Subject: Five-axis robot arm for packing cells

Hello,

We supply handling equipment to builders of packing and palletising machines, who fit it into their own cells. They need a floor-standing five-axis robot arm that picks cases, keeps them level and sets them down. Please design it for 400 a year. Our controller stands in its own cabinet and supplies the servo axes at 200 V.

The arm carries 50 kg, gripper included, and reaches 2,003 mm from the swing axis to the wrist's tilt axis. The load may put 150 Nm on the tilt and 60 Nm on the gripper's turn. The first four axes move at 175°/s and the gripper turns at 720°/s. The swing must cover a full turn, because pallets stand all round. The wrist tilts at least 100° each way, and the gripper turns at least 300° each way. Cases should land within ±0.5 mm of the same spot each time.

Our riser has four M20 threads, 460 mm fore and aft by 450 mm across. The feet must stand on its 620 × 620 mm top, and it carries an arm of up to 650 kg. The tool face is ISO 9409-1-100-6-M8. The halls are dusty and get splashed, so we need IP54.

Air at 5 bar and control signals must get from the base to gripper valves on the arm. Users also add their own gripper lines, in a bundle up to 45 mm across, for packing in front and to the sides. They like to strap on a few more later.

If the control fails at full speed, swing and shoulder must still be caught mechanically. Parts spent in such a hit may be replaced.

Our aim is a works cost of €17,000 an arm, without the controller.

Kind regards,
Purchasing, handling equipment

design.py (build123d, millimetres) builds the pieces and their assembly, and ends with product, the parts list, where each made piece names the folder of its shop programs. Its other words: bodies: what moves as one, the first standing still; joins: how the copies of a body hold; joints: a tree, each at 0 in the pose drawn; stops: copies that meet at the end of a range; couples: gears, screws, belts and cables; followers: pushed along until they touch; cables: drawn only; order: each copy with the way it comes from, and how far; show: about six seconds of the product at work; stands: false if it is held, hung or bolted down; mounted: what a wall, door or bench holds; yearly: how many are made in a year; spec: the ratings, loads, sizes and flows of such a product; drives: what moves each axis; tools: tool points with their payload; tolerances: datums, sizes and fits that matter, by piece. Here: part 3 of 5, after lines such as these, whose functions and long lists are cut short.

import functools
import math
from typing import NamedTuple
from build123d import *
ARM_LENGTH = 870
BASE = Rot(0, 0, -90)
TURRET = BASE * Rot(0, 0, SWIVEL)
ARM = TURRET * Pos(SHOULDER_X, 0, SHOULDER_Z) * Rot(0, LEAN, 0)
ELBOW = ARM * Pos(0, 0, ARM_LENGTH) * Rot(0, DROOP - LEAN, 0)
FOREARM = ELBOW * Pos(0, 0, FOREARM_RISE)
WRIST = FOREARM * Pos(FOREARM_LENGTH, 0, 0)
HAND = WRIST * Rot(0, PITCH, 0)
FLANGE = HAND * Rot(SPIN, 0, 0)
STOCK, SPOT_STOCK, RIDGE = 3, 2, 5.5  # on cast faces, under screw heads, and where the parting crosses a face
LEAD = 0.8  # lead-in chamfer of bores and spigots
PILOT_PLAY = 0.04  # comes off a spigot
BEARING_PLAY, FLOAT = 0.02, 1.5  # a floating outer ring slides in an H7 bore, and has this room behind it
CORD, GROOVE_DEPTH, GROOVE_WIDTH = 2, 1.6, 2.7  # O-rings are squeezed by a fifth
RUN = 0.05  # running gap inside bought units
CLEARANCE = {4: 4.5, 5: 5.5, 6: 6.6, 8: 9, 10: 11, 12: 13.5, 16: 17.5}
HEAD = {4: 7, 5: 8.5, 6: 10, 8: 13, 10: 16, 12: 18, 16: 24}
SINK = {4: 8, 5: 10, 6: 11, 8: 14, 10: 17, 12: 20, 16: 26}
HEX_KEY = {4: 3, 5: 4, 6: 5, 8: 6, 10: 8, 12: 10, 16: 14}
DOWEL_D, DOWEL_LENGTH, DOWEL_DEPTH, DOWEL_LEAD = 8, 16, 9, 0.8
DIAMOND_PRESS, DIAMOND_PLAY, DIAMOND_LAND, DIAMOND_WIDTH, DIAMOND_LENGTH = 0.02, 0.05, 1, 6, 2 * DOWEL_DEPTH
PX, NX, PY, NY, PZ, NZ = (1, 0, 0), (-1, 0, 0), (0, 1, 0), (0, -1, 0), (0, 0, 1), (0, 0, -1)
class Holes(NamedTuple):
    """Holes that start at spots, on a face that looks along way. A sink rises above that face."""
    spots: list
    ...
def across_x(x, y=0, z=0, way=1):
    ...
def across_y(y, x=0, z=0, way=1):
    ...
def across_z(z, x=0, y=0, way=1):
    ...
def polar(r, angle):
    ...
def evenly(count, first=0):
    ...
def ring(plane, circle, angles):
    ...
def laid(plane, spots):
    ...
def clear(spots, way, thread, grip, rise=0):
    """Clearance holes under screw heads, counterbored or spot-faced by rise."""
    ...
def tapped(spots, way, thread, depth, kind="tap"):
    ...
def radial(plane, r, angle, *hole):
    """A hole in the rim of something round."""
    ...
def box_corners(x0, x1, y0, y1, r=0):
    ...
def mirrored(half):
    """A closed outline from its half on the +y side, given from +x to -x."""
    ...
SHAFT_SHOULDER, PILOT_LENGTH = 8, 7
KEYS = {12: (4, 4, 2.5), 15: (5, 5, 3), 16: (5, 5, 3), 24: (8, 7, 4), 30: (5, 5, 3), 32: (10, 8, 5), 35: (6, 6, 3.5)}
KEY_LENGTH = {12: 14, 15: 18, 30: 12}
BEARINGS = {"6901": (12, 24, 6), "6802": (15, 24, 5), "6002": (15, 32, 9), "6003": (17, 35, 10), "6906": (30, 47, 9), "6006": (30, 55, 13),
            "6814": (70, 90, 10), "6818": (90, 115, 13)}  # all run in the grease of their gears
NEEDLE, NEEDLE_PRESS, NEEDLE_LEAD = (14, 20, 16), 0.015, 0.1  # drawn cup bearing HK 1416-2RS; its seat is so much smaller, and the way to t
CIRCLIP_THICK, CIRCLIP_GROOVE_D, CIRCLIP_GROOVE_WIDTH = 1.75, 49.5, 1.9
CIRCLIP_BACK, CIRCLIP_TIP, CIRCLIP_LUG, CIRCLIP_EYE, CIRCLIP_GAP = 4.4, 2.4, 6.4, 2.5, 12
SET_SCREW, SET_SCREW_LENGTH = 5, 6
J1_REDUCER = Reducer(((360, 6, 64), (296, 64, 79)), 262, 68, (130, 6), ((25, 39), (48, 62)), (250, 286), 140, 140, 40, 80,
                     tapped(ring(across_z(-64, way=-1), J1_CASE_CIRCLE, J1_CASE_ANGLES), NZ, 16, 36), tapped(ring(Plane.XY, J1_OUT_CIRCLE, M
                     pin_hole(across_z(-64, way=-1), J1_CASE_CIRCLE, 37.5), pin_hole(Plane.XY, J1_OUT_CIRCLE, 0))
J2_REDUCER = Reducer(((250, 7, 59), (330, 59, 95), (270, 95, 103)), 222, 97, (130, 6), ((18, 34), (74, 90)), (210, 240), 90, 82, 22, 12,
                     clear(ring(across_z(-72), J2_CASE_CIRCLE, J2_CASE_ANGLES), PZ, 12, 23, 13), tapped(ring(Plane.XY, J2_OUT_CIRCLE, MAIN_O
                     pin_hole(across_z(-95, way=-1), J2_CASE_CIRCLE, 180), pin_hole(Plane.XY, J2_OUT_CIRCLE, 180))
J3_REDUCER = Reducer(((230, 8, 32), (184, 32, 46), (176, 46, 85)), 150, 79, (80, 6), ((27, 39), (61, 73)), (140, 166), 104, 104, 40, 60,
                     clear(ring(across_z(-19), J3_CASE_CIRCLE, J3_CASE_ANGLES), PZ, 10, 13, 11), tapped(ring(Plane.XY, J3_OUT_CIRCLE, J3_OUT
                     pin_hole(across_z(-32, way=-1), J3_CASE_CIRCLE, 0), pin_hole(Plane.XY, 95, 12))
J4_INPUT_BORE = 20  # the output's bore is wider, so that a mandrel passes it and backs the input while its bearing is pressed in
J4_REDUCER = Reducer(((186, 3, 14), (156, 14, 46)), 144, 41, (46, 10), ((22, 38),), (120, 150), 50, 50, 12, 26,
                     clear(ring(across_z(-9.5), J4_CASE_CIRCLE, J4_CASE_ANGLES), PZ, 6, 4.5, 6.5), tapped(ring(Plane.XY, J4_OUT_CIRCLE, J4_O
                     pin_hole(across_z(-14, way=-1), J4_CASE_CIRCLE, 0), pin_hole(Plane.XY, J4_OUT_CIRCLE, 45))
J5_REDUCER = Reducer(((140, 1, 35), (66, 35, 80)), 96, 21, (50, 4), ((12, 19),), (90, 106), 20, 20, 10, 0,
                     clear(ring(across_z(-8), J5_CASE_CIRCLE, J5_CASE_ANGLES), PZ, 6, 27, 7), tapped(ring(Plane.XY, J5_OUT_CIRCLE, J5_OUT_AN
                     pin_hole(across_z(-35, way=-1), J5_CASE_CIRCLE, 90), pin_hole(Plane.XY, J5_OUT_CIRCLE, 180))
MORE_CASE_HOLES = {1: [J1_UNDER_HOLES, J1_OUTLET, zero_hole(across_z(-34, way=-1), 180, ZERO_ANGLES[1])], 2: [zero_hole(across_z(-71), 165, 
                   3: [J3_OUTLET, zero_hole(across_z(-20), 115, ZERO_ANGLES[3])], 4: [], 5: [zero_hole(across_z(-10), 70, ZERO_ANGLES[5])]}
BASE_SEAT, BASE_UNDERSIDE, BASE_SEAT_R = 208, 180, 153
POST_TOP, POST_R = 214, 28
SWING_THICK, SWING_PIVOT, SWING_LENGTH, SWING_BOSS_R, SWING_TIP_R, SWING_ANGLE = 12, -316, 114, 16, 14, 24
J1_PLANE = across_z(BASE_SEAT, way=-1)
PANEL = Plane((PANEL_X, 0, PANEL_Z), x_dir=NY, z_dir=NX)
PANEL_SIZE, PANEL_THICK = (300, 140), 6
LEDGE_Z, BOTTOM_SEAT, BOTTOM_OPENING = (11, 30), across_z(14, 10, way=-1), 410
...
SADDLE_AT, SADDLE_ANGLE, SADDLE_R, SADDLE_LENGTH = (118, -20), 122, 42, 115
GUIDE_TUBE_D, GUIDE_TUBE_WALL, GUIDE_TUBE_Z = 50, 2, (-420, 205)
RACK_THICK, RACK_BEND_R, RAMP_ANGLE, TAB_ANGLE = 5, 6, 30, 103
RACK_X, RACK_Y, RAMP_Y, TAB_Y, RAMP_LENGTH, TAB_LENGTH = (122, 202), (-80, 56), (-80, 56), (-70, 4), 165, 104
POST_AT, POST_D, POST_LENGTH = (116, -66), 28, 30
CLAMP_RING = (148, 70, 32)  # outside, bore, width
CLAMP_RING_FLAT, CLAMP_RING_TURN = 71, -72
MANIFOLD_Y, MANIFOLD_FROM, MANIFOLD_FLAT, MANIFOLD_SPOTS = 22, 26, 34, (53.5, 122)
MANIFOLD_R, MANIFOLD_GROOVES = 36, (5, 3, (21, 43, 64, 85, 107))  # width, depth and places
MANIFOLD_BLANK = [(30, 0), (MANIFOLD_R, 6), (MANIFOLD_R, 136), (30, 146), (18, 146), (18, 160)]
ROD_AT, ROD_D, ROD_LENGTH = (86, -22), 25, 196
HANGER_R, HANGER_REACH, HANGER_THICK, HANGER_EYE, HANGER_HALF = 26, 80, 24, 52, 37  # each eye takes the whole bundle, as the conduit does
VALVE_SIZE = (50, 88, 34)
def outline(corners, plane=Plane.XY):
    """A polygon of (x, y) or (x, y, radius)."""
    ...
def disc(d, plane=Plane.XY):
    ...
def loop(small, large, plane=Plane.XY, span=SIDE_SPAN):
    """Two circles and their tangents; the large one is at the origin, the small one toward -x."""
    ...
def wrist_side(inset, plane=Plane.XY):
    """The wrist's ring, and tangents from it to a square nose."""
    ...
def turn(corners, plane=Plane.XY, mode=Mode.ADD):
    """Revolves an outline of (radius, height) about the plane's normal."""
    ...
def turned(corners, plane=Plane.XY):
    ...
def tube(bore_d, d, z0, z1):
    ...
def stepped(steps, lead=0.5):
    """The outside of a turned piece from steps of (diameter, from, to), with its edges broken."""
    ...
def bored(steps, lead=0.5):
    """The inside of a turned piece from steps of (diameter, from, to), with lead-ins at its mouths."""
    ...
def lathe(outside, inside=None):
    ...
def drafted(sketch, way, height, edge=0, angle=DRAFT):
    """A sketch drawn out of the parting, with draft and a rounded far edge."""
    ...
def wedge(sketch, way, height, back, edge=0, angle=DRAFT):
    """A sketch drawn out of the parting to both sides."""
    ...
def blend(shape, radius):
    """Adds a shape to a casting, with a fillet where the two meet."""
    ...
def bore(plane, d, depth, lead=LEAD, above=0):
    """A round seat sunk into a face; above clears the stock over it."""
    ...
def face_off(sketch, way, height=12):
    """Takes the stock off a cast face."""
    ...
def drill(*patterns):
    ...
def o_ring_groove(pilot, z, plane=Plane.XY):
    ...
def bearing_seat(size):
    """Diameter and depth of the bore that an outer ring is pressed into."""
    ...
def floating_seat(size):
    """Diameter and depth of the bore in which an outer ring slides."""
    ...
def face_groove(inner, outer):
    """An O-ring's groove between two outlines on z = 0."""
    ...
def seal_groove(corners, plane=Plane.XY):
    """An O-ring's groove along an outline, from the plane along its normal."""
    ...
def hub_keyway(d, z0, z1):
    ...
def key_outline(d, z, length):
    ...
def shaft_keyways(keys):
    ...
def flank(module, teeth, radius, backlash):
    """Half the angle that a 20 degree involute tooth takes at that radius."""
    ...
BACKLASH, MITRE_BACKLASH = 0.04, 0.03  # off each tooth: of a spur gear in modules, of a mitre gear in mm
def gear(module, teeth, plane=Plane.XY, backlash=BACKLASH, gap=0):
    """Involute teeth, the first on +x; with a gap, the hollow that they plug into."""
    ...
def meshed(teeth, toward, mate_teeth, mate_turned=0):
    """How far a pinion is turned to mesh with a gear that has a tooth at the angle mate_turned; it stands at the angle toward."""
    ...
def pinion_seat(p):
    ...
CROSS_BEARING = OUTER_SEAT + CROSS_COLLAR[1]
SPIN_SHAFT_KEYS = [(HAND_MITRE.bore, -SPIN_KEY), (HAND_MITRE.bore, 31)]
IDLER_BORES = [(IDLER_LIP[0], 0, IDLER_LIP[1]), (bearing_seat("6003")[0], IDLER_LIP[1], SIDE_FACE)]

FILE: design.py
def make_idler_gear():
    with BuildPart() as part:
        extrude(gear(WRIST_MODULE, IDLER_TEETH), SIDE_FACE, PZ)
        turn(bored(IDLER_BORES, 0.3) + [(0, SIDE_FACE), (0, 0)], mode=Mode.SUBTRACT)
    return part.part


# ---- Wrist


@functools.cache
def wrist_casting():
    with BuildPart() as web:
        extrude(loop(*WRIST_WEB, Plane.XZ.offset(40)), 60, NY)
        add(wedge(outline(box_corners(-210, 130, WRIST_SIDE - RIDGE, J4_CASE_Y + RIDGE)), PZ, 120, 120), mode=Mode.INTERSECT)
    with BuildPart() as side:
        extrude(wrist_side(0, Plane.XZ.offset(40)), 60, NY)
        add(wedge(outline(box_corners(WRIST_NOSE[0], 130, WRIST_SIDE - RIDGE, WRIST_FLANGE_Y)), PZ, 120, 120), mode=Mode.INTERSECT)
        add(web.part)
    with BuildPart() as part:
        turn(WRIST_NECK, across_x(0))
        add(wedge(outline(box_corners(NECK_FACE - RIDGE, 0, -80, 80)), PZ, 80, 80), mode=Mode.INTERSECT)
        add(side.part)
        extrude(disc(78, across_y(0, -SIDE_SPAN)), 60, NY)
    return part.part


@functools.cache
def wrist_cores():
    r = J4_REDUCER.case[1][0] / 2 - STOCK
    with BuildPart() as neck:
        turn(WRIST_ROOM, across_x(0))
        turn([(0, -82), (CARTRIDGE_D / 2 - STOCK, -82), (CARTRIDGE_D / 2 - STOCK, 45), (0, 46)], CROSS)
    return [neck.part, turned([(0, -128), (r, -125), (r, -17), (0, -14)], across_y(0))]


def make_wrist_body():
    with BuildPart() as part:
        add(wrist_casting())
        add(wrist_cores(), mode=Mode.SUBTRACT)
        face_off(disc(132, across_x(NECK_FACE)), NX)
        bore(across_x(NECK_FACE, way=-1), NECK_PILOT, FOREARM_ENDS[1] - NECK_FLANGE[1] + 1)
        face_off(wrist_side(-2, Plane.XZ.offset(-WRIST_SIDE)), NY)
        bore(CROSS, CARTRIDGE_D, CROSS_DEPTH)
        bore(IDLER_SEAT, IDLER_SPIGOT[0], IDLER_SPIGOT[1] + 0.5, 0)
        bore(across_y(J4_CASE_Y), J4_SEAT_D, 0, 0, 6)
        bore(across_y(J4_CASE_Y), J4_REDUCER.case[1][0], J4_CASE_Y - WRIST_SIDE)
        drill(NECK_TAPS, NECK_DOWEL, J4_CASE_TAPS, WRIST_PIN, WRIST_ZERO, CARTRIDGE_TAPS, IDLER_TAP, GEAR_COVER_TAPS, NECK_INLET, NECK_OUTLET)
    return part.part


CARTRIDGE_END = CARTRIDGE_FLANGE[1] - WRIST_SIDE
CARTRIDGE_STEPS = [(CARTRIDGE_D - PILOT_PLAY, CROSS_BEARING, -WRIST_SIDE), (CARTRIDGE_FLANGE[0], -WRIST_SIDE, CARTRIDGE_END)]
CARTRIDGE_SHOULDERS = CROSS_BEARING + bearing_seat("6006")[1], CARTRIDGE_END - floating_seat("6006")[1]
CARTRIDGE_BORES = [(bearing_seat("6006")[0], CROSS_BEARING, CARTRIDGE_SHOULDERS[0]), (CARTRIDGE_BORE, *CARTRIDGE_SHOULDERS), (floating_seat("6006")[0], CARTRIDGE_SHOULDERS[1], CARTRIDGE_END)]


def make_cartridge():
    with BuildPart() as part:
        lathe(stepped(CARTRIDGE_STEPS), bored(CARTRIDGE_BORES))
        drill(CARTRIDGE_HOLES)
    return part.part


# The post ends just short of the outer bearing's face, so that its screw clamps both inner rings.
IDLER_BEARINGS = [train + WRIST_SIDE + IDLER_LIP[1] for train in (PITCH_TRAIN, SPIN_TRAIN)]
IDLER_TOP = IDLER_BEARINGS[1] + BEARINGS["6003"][2]
IDLER_POST_STEPS = [(IDLER_SPIGOT[0] - PILOT_PLAY / 2, -IDLER_SPIGOT[1], 0), (IDLER_COLLAR, 0, IDLER_BEARINGS[0]), (BEARINGS["6003"][0], IDLER_BEARINGS[0], IDLER_TOP - 0.2)]
IDLER_POST_BORES = [(CLEARANCE[8], -IDLER_SPIGOT[1], IDLER_TOP - 0.2)]
IDLER_SPACER = (BEARINGS["6003"][0] + 0.1, IDLER_COLLAR, SPIN_TRAIN - PITCH_TRAIN - BEARINGS["6003"][2])


def make_idler_post():
    with BuildPart() as part:
        lathe(stepped(IDLER_POST_STEPS), bored(IDLER_POST_BORES))
    return part.part


@functools.cache
def gear_cover_casting():
    with BuildPart() as part:
        add(drafted(wrist_side(0, across_z(-STOCK)), PZ, STOCK + GEAR_COVER_RIM + SPOT_STOCK, 1.5, 2))
        blend(drafted(loop(*GEAR_COVER_DOME, across_z(-STOCK)), PZ, STOCK + GEAR_COVER_HEIGHT, 7), 2)
    return part.part


@functools.cache
def gear_cover_core():
    room = loop(*[r - GEAR_COVER_WALL for r in GEAR_COVER_DOME], across_z(-STOCK))
    with BuildPart() as part:
        add([drafted(room, PZ, STOCK + GEAR_COVER_HEIGHT - GEAR_COVER_ROOF, 2.5, 1), drafted(room, NZ, 25, 0, 3)])
        for port in (GEAR_COVER_INLET, GEAR_COVER_OUTLET):
            r, roof = port.d / 2 + 4, across_z(GEAR_COVER_HEIGHT - GEAR_COVER_ROOF, *port.spots[0][:2], -1)
            turn([(0, 0), (r + 1, 0), (r, PORT_BOSS), (0, PORT_BOSS)], roof, Mode.SUBTRACT)
    return part.part


def make_gear_cover():
    with BuildPart() as part:
        add(gear_cover_casting())
        add(gear_cover_core(), mode=Mode.SUBTRACT)
        face_off(wrist_side(-2), NZ)
        bore(across_z(0, -SIDE_SPAN, way=-1), *CARTRIDGE_ROOM, 0)
        face_groove(*[loop(*[r + side * LID_GROOVE_WIDTH / 2 for r in GEAR_COVER_GROOVE]) for side in (-1, 1)])
        drill(GEAR_COVER_HOLES, GEAR_COVER_INLET, GEAR_COVER_OUTLET)
    return part.part


@functools.cache
def hand_casting():
    with BuildPart() as foot:
        turn(HAND_FOOT_SKIN, across_x(0))
        add(wedge(outline(box_corners(0, HAND_FOOT + RIDGE, -90, 90)), PZ, 90, 90), mode=Mode.INTERSECT)
    with BuildPart() as part:
        extrude(outline(HAND_SIDE, Plane.XZ.offset(50)), 150, PY)
        add(wedge(outline(HAND_PLAN), PZ, 60, 60), mode=Mode.INTERSECT)
        turn(HAND_DISC, across_y(0))
        add(wedge(outline(box_corners(-120, HAND_FOOT, J4_OUT_Y - RIDGE, 120)), PZ, 90, 90), mode=Mode.INTERSECT)
        add(foot.part)
    return part.part


@functools.cache
def hand_core():
    x0, x1, half, floor = HAND_ROOM
    r = J5_REDUCER.case[1][0] / 2 - STOCK
    with BuildPart() as part:
        extrude(outline(box_corners(x0 - 1, x1 + 1, -half, half, 14), Plane.XZ.offset(40)), 180, PY)
        add(wedge(outline(box_corners(x0, x1, floor, HAND_FACE + 45)), PZ, 40, 40), mode=Mode.INTERSECT)
        turn([(0, x1 - 6), (r, x1 - 6), (r, HAND_FOOT + 45), (0, HAND_FOOT + 46)], across_x(0))
    return part.part


def make_tilting_housing():
    with BuildPart() as part:
        add(hand_casting())
        add(hand_core(), mode=Mode.SUBTRACT)
        face_off(disc(174, across_y(J4_OUT_Y)), NY)
        bore(across_y(J4_OUT_Y, way=-1), J4_REDUCER.spigot[0], 14)
        face_off(outline(box_corners(-100, 110, -60, 60), Plane.XZ.offset(-HAND_FACE)), PY)
        face_off(disc(144, across_x(HAND_FOOT)), PX)
        bore(across_x(HAND_FOOT), J5_REDUCER.case[1][0], J5_BORE_DEPTH)
        drill(HAND_HOLES, J5_CASE_TAPS, *HAND_PINS, HAND_ZERO, HAND_LID_TAPS, HAND_DOWELS, HAND_INLET, HAND_OUTLET)
    return part.part


LID_CHAMFER, LID_RELIEF = 2, (26, 1)


def make_wrist_cover():
    with BuildPart() as part:
        extrude(outline(LID_OUTLINE), LID_HEIGHT, PZ)
        chamfer(part.faces().sort_by(Axis.Z)[-1].edges(), LID_CHAMFER)
        bore(across_z(0, way=-1), *bearing_seat("6002"), 0.5)
        bore(across_z(BEARINGS["6002"][2], way=-1), *LID_RELIEF, 0)
        seal_groove(LID_GROOVE)
        drill(HAND_LID_HOLES, LID_DOWELS)
    return part.part


SPACER_STEPS, SPACER_BORES = [(SPACER_D, HAND_SEAT, HAND_FACE)], [(HAND_MITRE.bore + 0.2, HAND_SEAT, HAND_FACE)]


def make_spacer():
    with BuildPart() as part:
        lathe(stepped(SPACER_STEPS, 0.3), bored(SPACER_BORES, 0.3))
    return part.part


FLANGE_STEPS = [(FLANGE_D, 0, FLANGE_THICK)]
FLANGE_BORES = [(J5_REDUCER.spigot[0], 0, J5_REDUCER.spigot[1] + 1), (25, J5_REDUCER.spigot[1] + 1, FLANGE_THICK - FLANGE_RECESS[1]), (FLANGE_RECESS[0], FLANGE_THICK - FLANGE_RECESS[1], FLANGE_THICK)]


def make_tool_flange():
    with BuildPart() as part:
        lathe(stepped(FLANGE_STEPS, 1), bored(FLANGE_BORES))
        drill(FLANGE_TAPS, FLANGE_DOWEL, FLANGE_HOLES, FLANGE_PIN, FLANGE_ZERO)
    return part.part


def make_tool_plate():
    with BuildPart() as part:
        extrude(outline(TOOL_PLATE), TOOL_THICK, PZ)
        r = (FLANGE_RECESS[0] - PILOT_PLAY) / 2
        turn([(0, 0), (r, 0), (r, LEAD - TOOL_SPIGOT), (r - LEAD, -TOOL_SPIGOT), (0, -TOOL_SPIGOT)])
        drill(TOOL_HOLES, TOOL_DOWEL, TOOL_CORNER_HOLES)
    return part.part


# ---- Dress pack

BAR_OUTLINE = box_corners(*BAR_ENDS, -BAR_WIDTH / 2, BAR_WIDTH / 2, 6)
BAR_HOLES = clear(laid(across_z(BAR_THICK), FOOT_SPOTS), PZ, 8, BAR_THICK)
SLEEVE_HOLES = clear(laid(Plane.XY, SLEEVE_SPOTS), NZ, 6, BAR_THICK)
FOOT_HEIGHT = BAR_Y - BAR_PAD_Y
FOOT_HOLES = clear(laid(Plane.XY, FOOT_SPOTS), PZ, 8, FOOT_HEIGHT)
SLEEVE_PLANE = Plane(BAR_PLANE.from_local_coords((SLEEVE_AT, 0, BAR_THICK + SLEEVE_FLAT)), x_dir=NY, z_dir=BAR_PLANE.from_local_coords(polar(1, SLEEVE_ANGLE)) - BAR_PLANE.origin)


def make_hose_bar():
    with BuildPart() as part:
        extrude(outline(BAR_OUTLINE), BAR_THICK, PZ)
        drill(BAR_HOLES, SLEEVE_HOLES)
    return part.part


def make_bar_foot():
    with BuildPart() as part:
        extrude(outline(BAR_FOOT), FOOT_HEIGHT, NZ)
        drill(FOOT_HOLES)
    return part.part


SLEEVE_INSIDE = bored([(HOSE_D, -SLEEVE_LENGTH / 2, SLEEVE_LENGTH / 2)], 2)

def make_hose_sleeve():
    with BuildPart() as part:
        lathe(SLEEVE_SKIN, SLEEVE_INSIDE)
        face_off(outline(box_corners(-60, 60, -60, 60), across_x(SLEEVE_FLAT)), PX)
        drill(SLEEVE_TAPS)
    return part.part


GUIDE_SEAT = Plane((0, UPPER_RIM + GUIDE_THICK, ARM_LENGTH), x_dir=PX, z_dir=NY)
GUIDE_RING, GUIDE_ARC = (74, GUIDE_R + 2), (-58, GUIDE_BAND_ANGLES[1] + 3)
GUIDE_TONGUE = [(100, 62, 10), (46, -8, 10), (46, -40, 10), (116, -114, 10), (206, -52, 10)]
GUIDE_HOLES = clear(ring(Plane.XY, GUIDE_CIRCLE, GUIDE_ANGLES), NZ, 6, GUIDE_THICK)
GUIDE_BAND_THICK = 2
HOLDER_PLANE, SADDLE_PLANE = (Plane((*spot, -HOLDER_FOOT), x_dir=(*polar(1, angle + 90), 0), z_dir=(*polar(1, angle), 0)) for spot, angle in ((HOLDER_AT, HOLDER_ANGLE), (SADDLE_AT, SADDLE_ANGLE)))
HOSE_CLAMP_HOLES = clear(laid(HOLDER_PLANE, [(x, y + GUIDE_THICK, z) for x, y, z in HOLDER_TAPS.spots]), PZ, 6, GUIDE_THICK)


def hose_guide_outline():
    """An arc over the hub, and a tongue under holder and saddle."""
    (inner, outer), (first, last) = GUIDE_RING, GUIDE_ARC
    with BuildSketch() as sketch:
        with BuildLine():
            for r in GUIDE_RING:
                CenterArc((0, 0), r, first, last - first)
            for angle in GUIDE_ARC:
                Line(polar(inner, angle), polar(outer, angle))
        make_face()
        add(outline(GUIDE_TONGUE))
    return sketch.sketch


def make_hose_guide():
    with BuildPart() as part:
        extrude(hose_guide_outline(), GUIDE_THICK, PZ)
        drill(GUIDE_HOLES, HOSE_CLAMP_HOLES)
    return part.part


def make_hose_saddle():
    """A U over the conduit, which runs along z; its legs point along y, and stand on the hose guide."""
    with BuildPart() as part:
        for r, mode in ((SADDLE_R + GUIDE_BAND_THICK, Mode.ADD), (SADDLE_R, Mode.SUBTRACT)):
            with BuildSketch():
                with BuildLine():
                    ThreePointArc((r, 0), (0, -r), (-r, 0))
                    Polyline((-r, 0), (-r, HOLDER_FOOT), (r, HOLDER_FOOT), (r, 0))
                make_face()
            extrude(amount=SADDLE_LENGTH, dir=NZ, mode=mode)
    return part.part


def make_guide_band():
    start = Plane((0, 0, 0), x_dir=(*polar(1, GUIDE_BAND_ANGLES[0]), 0), z_dir=(*polar(1, GUIDE_BAND_ANGLES[0] - 90), 0))
    with BuildPart() as part:
        revolve(outline(tube(2 * (GUIDE_R - GUIDE_BAND_THICK), 2 * GUIDE_R, 0, GUIDE_BAND), start), Axis.Z, GUIDE_BAND_ANGLES[1] - GUIDE_BAND_ANGLES[0])
    return part.part


def make_guide_tube():
    with BuildPart() as part:
        turn(tube(GUIDE_TUBE_D - 2 * GUIDE_TUBE_WALL, GUIDE_TUBE_D, *GUIDE_TUBE_Z))
    return part.part


def flap(x, way, angle):
    """The upper face of a flap of the rack, from where its bend ends; its x runs away from the bend."""
    s, c = math.sin(math.radians(angle)), math.cos(math.radians(angle))
    return Plane((x + way * RACK_BEND_R * s, 0, RACK_THICK + RACK_BEND_R * (1 - c)), x_dir=(way * c, 0, s), z_dir=(-way * s, 0, c))


RAMP, TAB = flap(RACK_X[0], -1, RAMP_ANGLE), flap(RACK_X[1], 1, TAB_ANGLE)
RACK = ELBOW * Pos(0, 0, GEARBOX_TOP)
RACK_FOOT_END = RACK_X[1] - 6
RACK_FOOT = [(RACK_X[0], RACK_Y[0], 0), (RACK_FOOT_END, RACK_Y[0], 8), (RACK_FOOT_END, TAB_Y[0], 0), (RACK_X[1], TAB_Y[0], 0), (RACK_X[1], TAB_Y[1], 0), (RACK_FOOT_END, TAB_Y[1], 0), (RACK_FOOT_END, RACK_Y[1], 8), (RACK_X[0], RACK_Y[1], 0)]
RACK_HOLES = clear(laid(across_z(RACK_THICK), RACK_SPOTS), PZ, 6, RACK_THICK)
POST_HOLE = clear(laid(RAMP.offset(-RACK_THICK), [(POST_AT[0], -POST_AT[1])]), tuple(-RAMP.z_dir), 10, RACK_THICK)
MANIFOLD_HOLES = clear(laid(RAMP.offset(-RACK_THICK), [(MANIFOLD_FROM + z, -MANIFOLD_Y) for z in MANIFOLD_SPOTS]), tuple(-RAMP.z_dir), 8, RACK_THICK)
ROD_HOLE = clear(laid(TAB, [ROD_AT]), tuple(TAB.z_dir), 10, RACK_THICK)


def make_dress_rack():
    with BuildPart() as part:
        extrude(outline(RACK_FOOT), RACK_THICK, PZ)
        for plane, x, way, angle, (y0, y1), length in ((RAMP, RACK_X[0], -1, RAMP_ANGLE, RAMP_Y, RAMP_LENGTH), (TAB, RACK_X[1], 1, TAB_ANGLE, TAB_Y, TAB_LENGTH)):
            revolve(outline(box_corners(y0, y1, 0, RACK_THICK), Plane.YZ.offset(x)), Axis((x, 0, RACK_THICK + RACK_BEND_R), (0, -way, 0)), angle)
            extrude(outline([(0, way * y0, 0), (length, way * y0, 12), (length, way * y1, 12), (0, way * y1, 0)], plane), RACK_THICK, -plane.z_dir)
        drill(RACK_HOLES, POST_HOLE, MANIFOLD_HOLES, ROD_HOLE)
    return part.part


POST_STEPS, POST_BORES = [(POST_D, 0, POST_LENGTH)], [(CLEARANCE[10], 0, POST_LENGTH)]


def make_ring_post():
    with BuildPart() as part:
        lathe(stepped(POST_STEPS), bored(POST_BORES))
    return part.part


RING_STEPS, RING_BORES = [(CLAMP_RING[0], -CLAMP_RING[2] / 2, CLAMP_RING[2] / 2)], [(CLAMP_RING[1], -CLAMP_RING[2] / 2, CLAMP_RING[2] / 2)]
RING_TAP = tapped([(CLAMP_RING_FLAT, 0, 0)], PX, 10, 27)
RING_HOLES = Holes(ring(across_z(CLAMP_RING[2] / 2), 112, evenly(6, 30)), PZ, 12, CLAMP_RING[2])
RIM_SCREW_TAPS = [radial(Plane.XY, CLAMP_RING[0] / 2 - 1, angle, 8, 17, "tap", (SINK[8], 1)) for angle in (120, 170)]


def make_hose_ring():
    with BuildPart() as part:
        lathe(stepped(RING_STEPS, 3), bored(RING_BORES, 6))
        face_off(outline(box_corners(-30, 30, -40, 40), across_x(CLAMP_RING_FLAT)), PX)
        drill(RING_TAP, RING_HOLES, *RIM_SCREW_TAPS)
    return part.part


MANIFOLD_INSIDE = bored([(20, 0, MANIFOLD_BLANK[-1][1])], 1)
MANIFOLD_TAPS = tapped([(MANIFOLD_FLAT, 0, z) for z in MANIFOLD_SPOTS], PX, 8, 19)


def make_hose_end():
    with BuildPart() as part:
        lathe(MANIFOLD_BLANK, MANIFOLD_INSIDE)
        width, depth, places = MANIFOLD_GROOVES
        for z in places:
            turn(tube(2 * (MANIFOLD_R - depth), 2 * MANIFOLD_R + 1, z - width / 2, z + width / 2), mode=Mode.SUBTRACT)
        face_off(outline(box_corners(-10, 170, -40, 40), across_x(MANIFOLD_FLAT)), PX)
        drill(MANIFOLD_TAPS)
    return part.part


ROD_STEPS, ROD_TAP = [(ROD_D, 0, ROD_LENGTH)], tapped([(0, 0, 0)], NZ, 10, 26)


def make_outrigger():
    with BuildPart() as part:
        lathe(stepped(ROD_STEPS, 1))
        drill(ROD_TAP)
    return part.part


HANGER_OUTLINE = mirrored([(HANGER_REACH + HANGER_HALF, HANGER_HALF, HANGER_HALF - 2), (HANGER_REACH - HANGER_HALF, HANGER_HALF, 8), (HANGER_REACH - HANGER_HALF - 8, 14, 6), (HANGER_R, 14, 6), (HANGER_R - 8, HANGER_R, 10), (-HANGER_R, HANGER_R, 18)])
HANGER_HOLES = [Holes([(0, 0, HANGER_THICK)], PZ, ROD_D + 0.1, HANGER_THICK), Holes([(HANGER_REACH, 0, HANGER_THICK)], PZ, HANGER_EYE, HANGER_THICK)]
HANGER_TAP = tapped([(-HANGER_R, 0, HANGER_THICK / 2)], NX, 8, HANGER_R - ROD_D / 2, "tap through")


def make_hose_hanger():
    with BuildPart() as part:
        extrude(outline(HANGER_OUTLINE), HANGER_THICK, PZ)
        drill(*HANGER_HOLES, HANGER_TAP)
    return part.part


# ---- Bought parts: fasteners, bearings and seals


def hexagon(across_flats, plane=Plane.XY):
    with BuildSketch(plane) as sketch:
        RegularPolygon(across_flats / 2, 6, major_radius=False)
    return sketch.sketch


@functools.cache
def cap_screw(d, length):
    r, edge = HEAD[d] / 2, 0.06 * HEAD[d]
    with BuildPart() as part:
        turn([(0, -length), (d / 2 - 0.5, -length), (d / 2, 0.5 - length), (d / 2, 0), (r, 0), (r, 0.9 * d), (r - edge, d), (0, d)])
        extrude(hexagon(HEX_KEY[d], across_z(d)), 0.55 * d, NZ, mode=Mode.SUBTRACT)
    return part.part


@functools.cache
def set_screw(d, length):
    with BuildPart() as part:
        turn([(0, -length), (d / 2 - 0.6, -length), (d / 2, 0.6 - length), (d / 2, 0), (0, 0)])
        extrude(hexagon(d / 2), 0.39 * length, NZ, mode=Mode.SUBTRACT)
    return part.part


@functools.cache
def washer(bore_d, d, thick):
    return turned(tube(bore_d, d, 0, thick))


@functools.cache
def dowel():
    return turned([(0, 0)] + stepped([(DOWEL_D, 0, DOWEL_LENGTH)], DOWEL_LEAD) + [(0, DOWEL_LENGTH)])


@functools.cache
def diamond_pin():
    """The round shank lies under z = 0, and the head above it, with its lands on y."""
    half, r = DIAMOND_LENGTH / 2, (DOWEL_D - DIAMOND_PLAY) / 2
    land_y = math.sqrt(r ** 2 - (DIAMOND_LAND / 2) ** 2)
    relief = mirrored([(r, land_y), (DIAMOND_LAND / 2, land_y), (DIAMOND_WIDTH / 2, DIAMOND_LAND)])
    with BuildPart() as part:
        lathe(stepped([(DOWEL_D + DIAMOND_PRESS, -half, 0), (2 * r, 0, half)], DOWEL_LEAD))
        for side in (1, -1):
            extrude(outline([(side * x, y) for x, y in relief]), half, PZ, mode=Mode.SUBTRACT)
    return part.part


@functools.cache
def key(d):
    with BuildPart() as part:
        extrude(key_outline(d, 0, KEY_LENGTH[d]), KEYS[d][1], PX)
    return part.part


def raceway(size, gap):
    """The face between a bearing's rings."""
    d, outside, width = BEARINGS[size]
    r, groove, z0, z1 = (d + 0.32 * (outside - d)) / 2 + gap, 0.04 * (outside - d), 0.37 * width + gap, 0.63 * width - gap
    return [(r, 0), (r, z0), (r - groove, z0), (r - groove, z1), (r, z1), (r, width)]


@functools.cache
def inner_ring(size):
    d, _, width = BEARINGS[size]
    return turned(raceway(size, 0) + bored([(d, 0, width)], 0.3)[::-1])


@functools.cache
def outer_ring(size):
    _, outside, width = BEARINGS[size]
    return turned(stepped([(outside, 0, width)], 0.3) + raceway(size, RUN)[::-1])


LIP_SQUEEZE = 0.6


@functools.cache
def lip_seal(d, outside, width):
    r, rim = d / 2, outside / 2
    return turned([(r + 1.5, 0), (rim, 0), (rim, width), (rim - 1.2, width), (rim - 1.2, 1.5), (r + 2.2, 1.5), (r + 1.8, width - 1), (r + 0.8, width - 1), (r - LIP_SQUEEZE / 2, width - 2.5)])


@functools.cache
def sealing_ring(d, outside, width):
    r, rim = d / 2, outside / 2
    return turned([(r + 0.8, 0), (rim, 0), (rim, width), (rim - 1, width), (rim - 1, 1), (r + 1.4, 1), (r + 0.6, width - 0.3), (r - LIP_SQUEEZE / 3, width - 0.8)])


@functools.cache
def needle_bearing():
    d, outside, width = NEEDLE
    return turned(stepped([(outside, 0, width)]) + bored([(d + RUN, 0, width)])[::-1])


def o_ring_bore(pilot):
    return round(pilot - 2 * GROOVE_DEPTH)


@functools.cache
def o_ring(pilot):
    with BuildPart() as part:
        Torus((o_ring_bore(pilot) + CORD) / 2, CORD / 2)
    return part.part


def face_o_ring(groove):
    path = (up(GROOVE_DEPTH - CORD / 2) * groove).face().outer_wire()
    with BuildPart() as part:
        sweep(disc(CORD, Plane(path @ 0, z_dir=path % 0)), path)
    return part.part


WAVE_THICK, WAVE_SQUEEZE = 0.4, 0.2
WAVE_FREE = {"6901": 2.1, "6002": 2.5, "6906": 3, "6006": 3}  # free height by bearing; the small rings spring back from less travel


def wave_washer_size(size):
    """Bore and outside."""
    return round(0.84 * BEARINGS[size][1]), BEARINGS[size][1] - 0.5


@functools.cache
def wave_washer(size):
    bore_d, d = wave_washer_size(size)
    crests = [(k * d / 4.4, (FLOAT + WAVE_SQUEEZE - WAVE_THICK) * (k % 2)) for k in range(-3, 4)]
    wave = [(x + s * d / 40, z) for x, z in crests for s in (-1, 1)]
    with BuildPart() as part:
        extrude(outline(wave + [(x, z + WAVE_THICK) for x, z in reversed(wave)], Plane.XZ), d, both=True)
        turn(tube(bore_d, d, -1, FLOAT + 1), mode=Mode.INTERSECT)
    return part.part


def retaining_ring():
    r, eye_y = CIRCLIP_GROOVE_D / 2, (CIRCLIP_GAP + CIRCLIP_LUG) / 2
    eye_x = math.sqrt((r - CIRCLIP_LUG / 2) ** 2 - eye_y ** 2)
    with BuildPart() as part:
        with BuildSketch():
            Circle(r)
            Circle(r - CIRCLIP_LUG, mode=Mode.SUBTRACT)
            Rectangle(r, CIRCLIP_GAP, align=(Align.MIN, Align.CENTER), mode=Mode.SUBTRACT)
            with Locations((eye_x, eye_y), (eye_x, -eye_y)):
                Circle(CIRCLIP_EYE / 2, mode=Mode.SUBTRACT)
        extrude(amount=CIRCLIP_THICK)
        with BuildSketch():  # the band tapers from its back to the lugs
            with Locations(((CIRCLIP_BACK - CIRCLIP_TIP) / 2, 0)):
                Circle(r - (CIRCLIP_BACK + CIRCLIP_TIP) / 2)
            Rectangle(r, CIRCLIP_GAP + 2 * CIRCLIP_LUG, align=(Align.MIN, Align.CENTER), mode=Mode.SUBTRACT)
        extrude(amount=CIRCLIP_THICK, mode=Mode.SUBTRACT)
    return part.part


NIPPLE_THREAD, PLUG_THREAD, PLUG_COLLAR = (8, 6), (12, 8), (17, 4)


def grease_plug():
    (d, length), (collar, height) = PLUG_THREAD, PLUG_COLLAR
    with BuildPart() as part:
        lathe(stepped([(d, -length, 0), (collar, 0, height)]))
        extrude(hexagon(6, across_z(height)), 7, NZ, mode=Mode.SUBTRACT)
    return part.part


def grease_nipple():
    with BuildPart() as part:
        turn([(1, -NIPPLE_THREAD[1]), (4, -NIPPLE_THREAD[1]), (4, 0), (4, 4), (2.4, 6), (3.25, 8), (2.2, 10), (1, 10)])
        extrude(hexagon(9), 4, PZ)
    return part.part


# ---- Bought parts: motors. The shaft points along z, and the plugs stand on +x.

SMALL_PLUG, AIR_GAP, MOTOR_KEY_FROM = 14, 0.5, 5
MOTOR_SEALS = {24: 35, 32: 45, 40: 52}  # by journal, the outside of the DIN 3760 lip seal in each pilot, which keeps the gears' grease out of motor and brake


def octagon(flats, diagonal, z):
    a, b = flats / 2, diagonal * math.sqrt(2) - flats / 2
    return outline([(a, -b), (a, b), (b, a), (-b, a), (-a, b), (-a, -b), (-b, -a), (b, -a)], across_z(z))


def motor_body(m, z):
    return octagon(m.flange, m.circle / 2 - HEAD[m.screw] / 2 - 2, z)


def motor_holes(m):
    return clear(ring(across_z(-m.plate), m.circle, evenly(4, 45)), NZ, m.screw, m.plate)


def motor_plugs(m):
    """Power, brake and encoder plug: diameter, and where the middle of the barrel lies."""
    spots = ((m.plug, m.flange, m.plug / 2 + 1 - m.stator), (SMALL_PLUG, m.flange, -(m.stator + m.brake) / 2), (SMALL_PLUG, m.cap_d, -(m.brake + m.cap) / 2))
    return [(d, across / 2 + d / 2 + 2, z) for d, across, z in spots]


def plug(d, x, z):
    extrude(disc(d - 2, across_x(x, 0, z)), d / 2 + 4, NX)
    lathe_steps = stepped([(d - 2, -d, -d / 2), (d, -d / 2, d / 2), (d - 2, d / 2, d)], 0.4)
    turn([(0, -d)] + lathe_steps + [(0, d)], across_y(0, x, z))


def motor_bearing_size(m):
    return m.shaft + 8, 1.6 * m.shaft + 20, m.plate / 2 + 4


def motor_bearing_z(m):
    return -motor_bearing_size(m)[2] - 2, -m.stator + 2


def rotor_steps(m, gap=0):
    journal, _, width = motor_bearing_size(m)
    front, rear = motor_bearing_z(m)
    return [(m.shaft / 2 + 2 * gap, -m.brake - 12 - gap, -m.stator - 16 - gap), (m.flange / 2 + 2 * gap, -m.stator - 16 - gap, -m.stator - 10 + gap), (journal + 2 * gap, -m.stator - 10 + gap, rear + width + 3 - gap),
            (0.55 * m.flange + 2 * gap, rear + width + 3 - gap, front - 3 + gap), (journal + 2 * gap, front - 3 + gap, SHAFT_SHOULDER)]


def rotor_room(m):
    steps = rotor_steps(m, AIR_GAP)
    turn([(0, steps[0][1])] + stepped(steps, 0) + [(0, SHAFT_SHOULDER)], mode=Mode.SUBTRACT)


@functools.cache
def stator(m):
    journal, outside, width = motor_bearing_size(m)
    with BuildPart() as part:
        extrude(octagon(m.flange, m.circle / 2 + HEAD[m.screw] / 2 + 4, 0), m.plate, NZ)
        extrude(motor_body(m, 0), m.stator, NZ)
        lathe(stepped([(m.pilot - PILOT_PLAY, -1, PILOT_LENGTH)]))
        o_ring_groove(m.pilot, PILOT_LENGTH / 2)
        plug(*motor_plugs(m)[0])
        rotor_room(m)
        for z in motor_bearing_z(m):
            turn(tube(0, outside, z, z + width), mode=Mode.SUBTRACT)
        turn(tube(0, MOTOR_SEALS[journal], 0, PILOT_LENGTH), mode=Mode.SUBTRACT)
        drill(motor_holes(m))
    return part.part


@functools.cache
def motor_bearing(m):
    journal, outside, width = motor_bearing_size(m)
    return turned(tube(journal + 2 * RUN, outside, 0, width))


def motor_seal(m):
    journal = motor_bearing_size(m)[0]
    return lip_seal(journal, MOTOR_SEALS[journal], PILOT_LENGTH)


def rotor_tap(m):
    return tapped([(0, 0, m.shaft_end)], PZ, m.end_screw, 3 * m.end_screw + 2)


@functools.cache
def rotor(m):
    length = m.shaft_end - SHAFT_SHOULDER - MOTOR_KEY_FROM
    with BuildPart() as part:
        lathe(stepped(rotor_steps(m) + [(m.shaft - 0.02, SHAFT_SHOULDER, m.shaft_end)], 0.3))
        extrude(key_outline(m.shaft, (SHAFT_SHOULDER + m.shaft_end) / 2, length), KEYS[m.shaft][1], PX)
        drill(rotor_tap(m))
    return part.part


@functools.cache
def brake(m):
    with BuildPart() as part:
        extrude(motor_body(m, -m.stator), m.brake - m.stator, NZ)
        chamfer(part.faces().sort_by(Axis.Z)[0].edges(), 3)
        plug(*motor_plugs(m)[1])
        rotor_room(m)
    return part.part


@functools.cache
def encoder(m):
    with BuildPart() as part:
        turn([(0, -m.cap), (m.cap_d / 2 - 1, -m.cap, 7), (m.cap_d / 2, -m.brake), (0, -m.brake)])
        plug(*motor_plugs(m)[2])
        rotor_room(m)
    return part.part


def pinion_washer(p):
    """Bore, outside and thickness of the washer that holds a pinion on its motor."""
    return p.motor.end_screw + 0.4, p.recess - 1, p.motor.end_screw / 2


# ---- Bought parts: reducers. The output faces along z.

REDUCER_SEAL = (8, 6)  # wider than the output, and thick


def case_length(r):
    return r.case[-1][2]


def case_pilot(r):
    """The step that centres the case, and where its O-ring lies."""
    d, start, _ = r.case[-1 if r is J2_REDUCER else 1]
    return d, -start - 4


@functools.cache
def reducer_case(r_index):
    r = REDUCERS[r_index]
    steps = [(d - PILOT_PLAY * (d == case_pilot(r)[0]), -z1, -z0) for d, z0, z1 in reversed(r.case)]
    front = -r.case[0][1]
    inside = [(r.input_neck + 1, -case_length(r), -r.out_length - 1), (r.out_d + 2, -r.out_length - 1, front - REDUCER_SEAL[1]), (r.out_d + REDUCER_SEAL[0], front - REDUCER_SEAL[1], front)]
    with BuildPart() as part:
        lathe(stepped(steps, 0.6), bored(inside, 0.2))
        for z0, z1 in r.rings:
            turn(tube(r.out_d, r.ring_d[1], -z1, -z0), mode=Mode.SUBTRACT)
        o_ring_groove(*case_pilot(r))
        drill(r.case_holes, r.case_pin, *MORE_CASE_HOLES[r_index])
    return part.part


@functools.cache
def reducer_output(r_index):
    r = REDUCERS[r_index]
    inside = [(r.input_d + 2 * RUN, -r.out_length, RUN - r.input_from), (r.bore, RUN - r.input_from, r.spigot[1])]
    with BuildPart() as part:
        lathe(stepped([(r.out_d - 2 * RUN, -r.out_length, 0), (r.spigot[0] - PILOT_PLAY, 0, r.spigot[1])], 0.6), bored(inside, 0.2))
        for z0, z1 in r.rings:
            turn(tube(r.ring_d[0] - 2 * RUN, r.out_d + 1, -z1 - RUN, RUN - z0), mode=Mode.SUBTRACT)
        if r.bore:
            o_ring_groove(r.spigot[0], r.spigot[1] / 2)
        if r is J4_REDUCER:
            bore(across_z(r.spigot[1]), *floating_seat("6002"), 0.3)
        drill(r.out_taps, r.out_pin)
    return part.part


@functools.cache
def reducer_bearing(r_index):
    r = REDUCERS[r_index]
    return turned(tube(*r.ring_d, 0, r.rings[0][1] - r.rings[0][0]))


@functools.cache
def reducer_seal(r_index):
    r = REDUCERS[r_index]
    return turned(tube(r.out_d - 2 * LIP_SQUEEZE, r.out_d + REDUCER_SEAL[0], -r.case[0][1] - REDUCER_SEAL[1], -r.case[0][1]))


REDUCERS = {1: J1_REDUCER, 2: J2_REDUCER, 3: J3_REDUCER, 4: J4_REDUCER, 5: J5_REDUCER}
HOLLOW_INPUTS = {1: (J1_GEAR, BASE_SEAT - GEAR_Z), 3: (J3_GEAR, J3_GEAR_Y - J3_OUT_Y)}  # the gear, and where it lies


def input_taps(axis):
    g, top = HOLLOW_INPUTS[axis]
    return tapped(ring(across_z(top), g.circle, evenly(6)), NZ, g.screw, 19)


def hollow_input(axis):
    r, (g, top) = REDUCERS[axis], HOLLOW_INPUTS[axis]
    end = top - g.recess[1] + 1
    with BuildPart() as part:
        lathe(stepped([(g.recess[0] - PILOT_PLAY, end, top), (r.input_d, top, -r.input_from)]), bored([(r.bore, end, -r.input_from)]))
        drill(input_taps(axis))
    return part.part


def toothed_input(r, p, motor_z):
    tip = motor_z + SHAFT_SHOULDER + p.length
    with BuildPart() as part:
        lathe(stepped([(r.input_neck, -case_length(r), RUN - r.out_length - 1), (r.input_d, RUN - r.out_length - 1, -r.input_from)]))
        extrude(gear(p.module, p.teeth, across_z(tip + 1), -BACKLASH, 0.3), tip + 1 + case_length(r), NZ, mode=Mode.SUBTRACT)
    return part.part


def j4_input():
    r, d = J4_REDUCER, LARGE_PITCH_WHEEL.bore
    end, shoulder = -CROSS_END - J4_OUT_Y, -CARTRIDGE_END - J4_OUT_Y
    pocket, depth = bearing_seat("6802")
    with BuildPart() as part:
        lathe(stepped([(d - 0.02, end, shoulder), (r.input_d, shoulder, -r.input_from)]), bored([(pocket, end, end + depth), (J4_INPUT_BORE, end + depth, -r.input_from)], 0.3))
        extrude(key_outline(d, (end + shoulder) / 2, 18), KEYS[d][1], PX)
    return part.part


def j5_input():
    r, d = J5_REDUCER, HAND_MITRE.bore
    with BuildPart() as part:
        lathe(stepped([(d - 0.02, HAND_MITRE.front - J5_OUT_X, HAND_SEAT - J5_OUT_X), (r.input_d, HAND_SEAT - J5_OUT_X, -r.input_from)], 0.3))
        shaft_keyways([(d, SPIN_SHAFT_KEYS[1][1] - J5_OUT_X)])
    return part.part




def on_back_cone(g, height, scale=1):
    """Radius, and distance from the apex, of a point that stands so high over the pitch cone."""
    r, slant = g.module * g.teeth / 2, height * math.sqrt(0.5)
    return (r + slant) * scale, (r - slant) * scale


def mitre_tap(g):
    return tapped([(0, g.hub / 2, g.screw_at)], PY, SET_SCREW, (g.hub - g.bore) / 2, "tap through")


@functools.cache
def mitre(g):
    cone, virtual = g.module * g.teeth / math.sqrt(2), g.teeth * math.sqrt(2)
    toe, heel = 1 - g.face / cone, on_back_cone(g, -2.2 * g.module)
    floor = (2 * on_back_cone(g, 0, toe)[0] - g.front, g.front)
    blank = [(g.bore / 2, g.front + 0.3), (g.bore / 2 + 0.3, g.front), floor, on_back_cone(g, g.module, toe), on_back_cone(g, g.module), heel,
             (g.hub / 2, heel[1]), (g.hub / 2, g.back - g.collar_length), (g.collar / 2, g.back - g.collar_length), (g.collar / 2, g.back), (g.bore / 2 + 0.3, g.back), (g.bore / 2, g.back - 0.3)]
    flanks = [polar(cone + h * g.module, 180 / virtual - flank(g.module, virtual, cone + h * g.module, MITRE_BACKLASH)) for h in (-1.25, -0.6, 0, 0.6, 1.3)]
    gap = [(x - cone, y) for x, y in flanks] + [(x - cone, -y) for x, y in reversed(flanks)]
    ends = [outline([(x * k, y * k) for x, y in gap], Plane((on_back_cone(g, 0, k)[0], 0, on_back_cone(g, 0, k)[1]), x_dir=(1, 0, -1), z_dir=(1, 0, 1))) for k in (toe - 0.03, 1.1)]
    with BuildPart() as cutter:
        loft(ends, ruled=True)
    with BuildPart() as part:
        turn(blank)
        with PolarLocations(0, g.teeth, 180 / g.teeth):
            add(cutter.part, mode=Mode.SUBTRACT)
        hub_keyway(g.bore, g.front, g.back)
        if g.screw_at:
            drill(mitre_tap(g))
    return part.part


def shim_size(g):
    return g.bore + 0.1, g.collar, SHIM


# ---- Bought parts: connectors, cells and fittings

SOCKET_FLANGE, SOCKET_BACK, SOCKET_HOOD = 5, 22, 26
SOCKET_HOLES = clear(laid(across_z(SOCKET_FLANGE), SOCKET_SPOTS), PZ, 4, SOCKET_FLANGE)
BATTERY_HOLES = clear(laid(across_z(BATTERY_FLANGE), BATTERY_SPOTS), PZ, 4, BATTERY_FLANGE)
LID_HOLES = clear(laid(across_z(LID_THICK), LID_SPOTS), PZ, 4, LID_THICK)
BATTERY_BACK = CELL_LENGTH - BATTERY_FLANGE + 4


def pad(width, height, radius, z=0):
    return outline(box_corners(-width / 2, width / 2, -height / 2, height / 2, radius), across_z(z))


def connector():
    w, h = SOCKET_CUT
    with BuildPart() as part:
        extrude(pad(w + 12, h + 30, 4), SOCKET_FLANGE, PZ)
        extrude(pad(w - 1, h - 1, 3), SOCKET_BACK, NZ)
        extrude(pad(w + 4, h + 2, 5), SOCKET_HOOD, PZ)
        extrude(pad(w - 2, h - 4, 3, SOCKET_HOOD), 14, NZ, mode=Mode.SUBTRACT)
        with BuildSketch(across_z(SOCKET_HOOD - 14)):
            with GridLocations(9, 11, 3, 6):
                Circle(1.25)
        extrude(amount=10)
        seal_groove(SOCKET_GROOVE)
        drill(SOCKET_HOLES)
    return part.part


def battery_box():
    with BuildPart() as part:
        extrude(pad(BATTERY_CUT + 28, BATTERY_CUT + 28, 5), BATTERY_FLANGE, PZ)
        extrude(pad(BATTERY_CUT - 1, BATTERY_CUT - 1, 6), BATTERY_BACK, NZ)
        seal_groove(BATTERY_GROOVE)
        drill(Holes(laid(across_z(BATTERY_FLANGE), CELL_SPOTS), PZ, CELL_D + 1.5, CELL_LENGTH - 1), BATTERY_HOLES, LID_TAPS)
    return part.part


def battery_lid():
    with BuildPart() as part:
        extrude(pad(BATTERY_CUT + 28, BATTERY_CUT + 6, 5), LID_THICK, PZ)
        seal_groove(BATTERY_LID_GROOVE)
        drill(LID_HOLES)
    return part.part


def cell():
    return turned([(0, 0), (CELL_D / 2, 0, 1), (CELL_D / 2, CELL_LENGTH - 1.5, 1), (4.5, CELL_LENGTH - 1.5), (4.5, CELL_LENGTH), (0, CELL_LENGTH)])


UNION_LENGTH, UNION_NUT, LUG_THICK, LUG_LENGTH, LOCK_WASHER = 20, 5, 1.3, 22, (6.4, 11, 0.7)


def air_union():
    with BuildPart() as part:
        extrude(hexagon(17), 6, PZ)
        turn(tube(0, AIR_HOLE, -UNION_LENGTH, 14))
        turn(tube(0, 8, -UNION_LENGTH, 14), mode=Mode.SUBTRACT)
    return part.part


def union_nut():
    with BuildPart() as part:
        extrude(hexagon(17), UNION_NUT, NZ)
        turn(tube(0, AIR_HOLE, -UNION_NUT, 0), mode=Mode.SUBTRACT)
    return part.part

def earth_lug():
    with BuildPart() as part:
        extrude(outline(box_corners(-6, LUG_LENGTH, -6, 6, 4)), LUG_THICK, PZ)
        extrude(disc(6, across_x(10, 0, 3.5)), LUG_LENGTH - 10, PX)
        drill(clear([(0, 0, LUG_THICK)], PZ, 6, LUG_THICK))
    return part.part


def buffer():
    d, length = BUFFER_STUD
    return turned([(0, -length), (d / 2, -length), (d / 2, 0), (BUFFER_D / 2, 0), (BUFFER_D / 2, 3), (BUFFER_D / 2 - 2, BUFFER_LENGTH, 6), (0, BUFFER_LENGTH)])


JUNCTION_HOLES = clear(laid(across_z(JUNCTION_SIZE[2]), JUNCTION_SPOTS), PZ, 5, JUNCTION_SIZE[2])


def junction_box():
    with BuildPart() as part:
        extrude(pad(*JUNCTION_SIZE[:2], 6), JUNCTION_SIZE[2], PZ)
        drill(JUNCTION_HOLES)
    return part.part


def clamp_holes(c):
    return clear(laid(across_z(c.height), c.spots), PZ, 6, c.height)


def harness_clamp(c):
    with BuildPart() as part:
        extrude(outline(c.corners), c.height, PZ)
        if c is J1_CLAMP:
            lathe(stepped([(GLAND_SPIGOT[0] - PILOT_PLAY, -GLAND_SPIGOT[1], 1)]))
            o_ring_groove(GLAND_SPIGOT[0], GLAND_O_RING)
            drill(*[Holes([(u, v, c.height)], PZ, d, c.height + GLAND_SPIGOT[1]) for d, u, v in GLAND_HOLES])
        else:
            extrude(disc(c.bore, Plane.XY if c.upright else across_x(0, 0, c.height / 2)), c.height, both=True, mode=Mode.SUBTRACT)
        drill(clamp_holes(c))
    return part.part


VALVE_X = (RACK_SPOTS[0][0] + RACK_SPOTS[-1][0]) / 2
VALVE_HOLES = clear([(x - VALVE_X, y, VALVE_SIZE[2]) for x, y in RACK_SPOTS], PZ, 6, VALVE_SIZE[2])
VALVE_PORTS, VALVE_COIL = [(VALVE_SIZE[0] / 2, y, 20) for y in (16, 34)], (18, 26)


def valve_block():
    with BuildPart() as part:
        extrude(pad(*VALVE_SIZE[:2], 3), VALVE_SIZE[2], PZ)
        with BuildSketch(across_z(VALVE_SIZE[2])):
            with GridLocations(0, VALVE_COIL[0] + 1, 1, 3):
                RectangleRounded(VALVE_SIZE[0] - 10, VALVE_COIL[0], 3)
        extrude(amount=VALVE_COIL[1])
        for x, y, z in VALVE_PORTS:
            extrude(disc(15, across_x(x, y, z)), 8, PX)
        drill(VALVE_HOLES)
    return part.part


CLAMP_WIDTH, CLAMP_SLIT = 30, 0.5
CLAMP_HOLES = clear([(0, s * CLAMP_SPAN / 2, CLAMP_HEIGHT / 2) for s in (1, -1)], PZ, 6, CLAMP_HEIGHT / 2)


def pipe_clamp_half():
    with BuildPart() as part:
        extrude(pad(CLAMP_WIDTH, CLAMP_SPAN + 20, 4, CLAMP_SLIT), CLAMP_HEIGHT / 2 - CLAMP_SLIT, PZ)
        extrude(disc(GUIDE_TUBE_D, across_x(0)), CLAMP_WIDTH, both=True, mode=Mode.SUBTRACT)
        drill(CLAMP_HOLES)
    return part.part


def tube_plug():
    r, head = GUIDE_TUBE_D / 2, 5
    rib = r - GUIDE_TUBE_WALL + 0.5
    ribs = [corner for z in (-15, -10, -5) for corner in ((rib - 2, z), (rib, z + 2), (rib, z + 2.5), (rib - 2, z + 2.5))]
    return turned([(0, -2), (rib - 4, -2), (rib - 4, -15), *ribs, (rib - 2, 0), (r, 0), (r, head, 3), (0, head)])


def cable_bush():
    r, bore_r, back = GROMMET_D / 2, GROMMET_D / 2 - 5, GUIDE_PLATE_THICK + 3
    return turned([(bore_r, back, 2), (r - 0.6, back), (r + 0.3, GUIDE_PLATE_THICK + 1), (r + 0.3, 0), (r + 2.5, 0), (r + 2.5, -3, 1), (bore_r, -3, 2.5)])


def hose_holder():
    with BuildPart() as part:
        extrude(outline([(46, HOLDER_FOOT, 2), (-46, HOLDER_FOOT, 2), (-46, 10, 6), (-37, -37, 30), (37, -37, 30), (46, 10, 6)]), HOLDER_LENGTH, PZ)
        bore(across_z(0, way=-1), HOSE_D, HOLDER_LENGTH, 1)
        rib = HOLDER_LENGTH - HOSE_PITCH / 2
        turn(tube(HOSE_D - 4, HOSE_D + 1, rib - 1.5, rib + 1.5))
        drill(HOLDER_TAPS)
    return part.part


INLET_HOLES = clear(laid(across_z(INLET_THICK), INLET_SPOTS), PZ, 5, INLET_THICK)
INLET_SOCKET = Plane((0, 0, 0), z_dir=Vector(PZ).rotate(Axis.Y, INLET_TILT).rotate(Axis.Z, INLET_TURN))


def hood_flange():
    with BuildPart() as part:
        extrude(outline(INLET_PLATE), INLET_THICK, PZ)
        turn([(0, 0), (43, 0), (43, INLET_RISE, 1), (0, INLET_RISE)])
        extrude(disc(HOSE_D, INLET_SOCKET), HOSE_D, both=True, mode=Mode.SUBTRACT)
        drill(INLET_HOLES)
    return part.part


P_CLIP_HOLE = clear([(P_CLIP_REACH, 0, 2 * P_CLIP_BAND)], PZ, 6, 2 * P_CLIP_BAND)


def p_clip():
    """It lies on z = 0, and the harness passes along y."""
    middle = across_y(0, 0, P_CLIP_HEIGHT)
    with BuildPart() as part:
        extrude(disc(P_CLIP_BORE + 2 * P_CLIP_BAND, middle), P_CLIP_WIDTH / 2, both=True)
        extrude(outline(box_corners(4, P_CLIP_REACH + 9, -P_CLIP_WIDTH / 2, P_CLIP_WIDTH / 2)), 2 * P_CLIP_BAND, PZ)
        extrude(disc(P_CLIP_BORE, middle), P_CLIP_WIDTH, both=True, mode=Mode.SUBTRACT)
        drill(P_CLIP_HOLE)
    return part.part


def corrugated(path):
    count = 2 * round(path.length / HOSE_PITCH)
    planes = [Plane(path @ (k / count), x_dir=(path % (k / count)).cross(Vector(PY)), z_dir=path % (k / count)) for k in range(count + 1)]
    with BuildPart() as part:
        loft([disc(HOSE_BORE + 2 * HOSE_WALL if k % 2 else HOSE_D, plane) for k, plane in enumerate(planes)], ruled=True)
        planes[0], planes[-1] = planes[0].offset(-0.5), planes[-1].offset(0.5)
        loft([disc(HOSE_BORE if k % 2 else HOSE_D - 2 * HOSE_WALL, plane) for k, plane in enumerate(planes)], ruled=True, mode=Mode.SUBTRACT)
    return part.part


def dress_hose():
    """Corrugated conduit from the foot of the sleeve through the holder at the elbow."""
    foot, mouth = (SLEEVE_PLANE.from_local_coords((0, 0, s * SLEEVE_LENGTH / 2)) for s in (-1, 1))
    entry, end = (GUIDE_SEAT.from_local_coords(HOLDER_PLANE.from_local_coords((0, 0, z))) for z in (0, HOLDER_LENGTH))
    with BuildLine() as way:
        Line(foot, mouth)
        Spline(mouth, *HOSE_WAY, entry, tangents=(SLEEVE_PLANE.z_dir, (end - entry).normalized()))
        Line(entry, end)
    return corrugated(way.wire())


# ---- Where things stand


def on(frame, plane, angle=0):
    return frame * plane.location * Rot(0, 0, angle)


def up(z):
    return Pos(0, 0, z)


PLATE = on(BASE, PANEL)
SOCKETS = [PLATE * Pos(x, 0, PANEL_THICK) for x in SOCKET_X]
BATTERY = PLATE * Pos(BATTERY_X, 0, PANEL_THICK)
EARTH = PLATE * Pos(*EARTH_SPOT) * Rot(0, 180, 0)
BOTTOM, UNION = on(BASE, BOTTOM_SEAT), PLATE * Pos(*AIR_SPOT, PANEL_THICK + UNION_SEAL[2])
STOP_BRIDGE = BASE * up(POST_TOP)
STOP_PIVOT, STOP_DOG = STOP_BRIDGE * Pos(SWING_PIVOT, 0, SWING_THICK), on(TURRET, DOG_SEAT)
CABLE_TUBE, CENTRE_GEAR, COVER_PLACE = BASE * up(BASE_UNDERSIDE), TURRET * up(GEAR_Z), on(TURRET, COVER_SEAT)
ELBOW_TUBE, ELBOW_GEAR = on(ARM, J3_TUBE_SEAT), on(ELBOW, across_y(J3_GEAR_Y, way=-1))
CASES = {1: on(TURRET, J1_PLANE), 2: on(TURRET, SHOULDER.offset(J2_OUT_Y)), 3: on(ELBOW, across_y(J3_OUT_Y)), 4: on(WRIST, J4_PLANE), 5: on(HAND, across_x(J5_OUT_X))}
OUTPUTS = {1: on(BASE, J1_PLANE), 2: on(ARM, J2_PLANE), 3: on(ARM, J3_PLANE), 4: on(HAND, J4_PLANE), 5: on(FLANGE, across_x(J5_OUT_X))}
REDUCER_BODIES = {1: ("turret", "base"), 2: ("turret", "lower arm"), 3: ("forearm", "lower arm"), 4: ("forearm", "hand"), 5: ("hand", "flange")}  # of case and output
DRIVE_AXIS, SPIN_GEAR = on(FOREARM, across_x(0)), on(FOREARM, across_x(SPIN_WHEEL_X, way=-1))
STATORS = {1: on(TURRET, J1_MOTOR_SEAT), 2: on(TURRET, J2_MOTOR_SEAT), 3: on(ELBOW, J3_MOTOR_SEAT), 4: on(ELBOW, PITCH_MOTOR_SEAT), 5: on(ELBOW, SPIN_MOTOR_SEAT)}
ROTORS = {1: TURRET * Pos(J1_MOTOR_X, J1_MOTOR_Y, DECK) * Rot(0, 0, meshed(J1_PINION.teeth, J1_MOTOR_ANGLE, J1_GEAR.teeth)) * Rot(180, 0, 0),
          2: on(TURRET, SHOULDER.offset(J2_MOTOR_Y)), 3: ELBOW_GEAR * Pos(0, J3_MOTOR_Z, J3_GEAR_Y - J3_MOTOR_Y) * Rot(0, 0, meshed(J3_PINION.teeth, -90, J3_GEAR.teeth)) * Rot(180, 0, 0),
          **{axis: DRIVE_AXIS * Pos(*polar(WRIST_MOTOR_Y, a), GEARBOX_REAR) * Rot(0, 0, meshed(p.teeth, a, w.teeth)) for axis, a, p, w in ((4, -90, PITCH_PINION, PITCH_WHEEL), (5, 90, SPIN_PINION, SPIN_WHEEL))}}
PINIONS = {1: J1_PINION, 2: J2_PINION, 3: J3_PINION, 4: PITCH_PINION, 5: SPIN_PINION}
PINION_WASHERS = {axis: ROTORS[axis] * up(SHAFT_SHOULDER + pinion_seat(p)) for axis, p in PINIONS.items()}
MOTOR_SIZES = {"Main": (1, 2), "Elbow": (3,), "Wrist": (4, 5)}
APEX, CROSS_AXIS = on(FOREARM, across_x(CROSS_X, way=-1)), on(WRIST, across_y(0, -SIDE_SPAN, 0, -1))
CROSS_TUBE, CROSS_SHAFT = (CROSS_AXIS * Rot(0, 0, 180 / g.teeth) for g in (OUTER_MITRE, INNER_MITRE))
IDLER_TURNS = [meshed(IDLER_TEETH, 0, SMALL_TEETH, 180 / g.teeth) for g in (OUTER_MITRE, INNER_MITRE)]
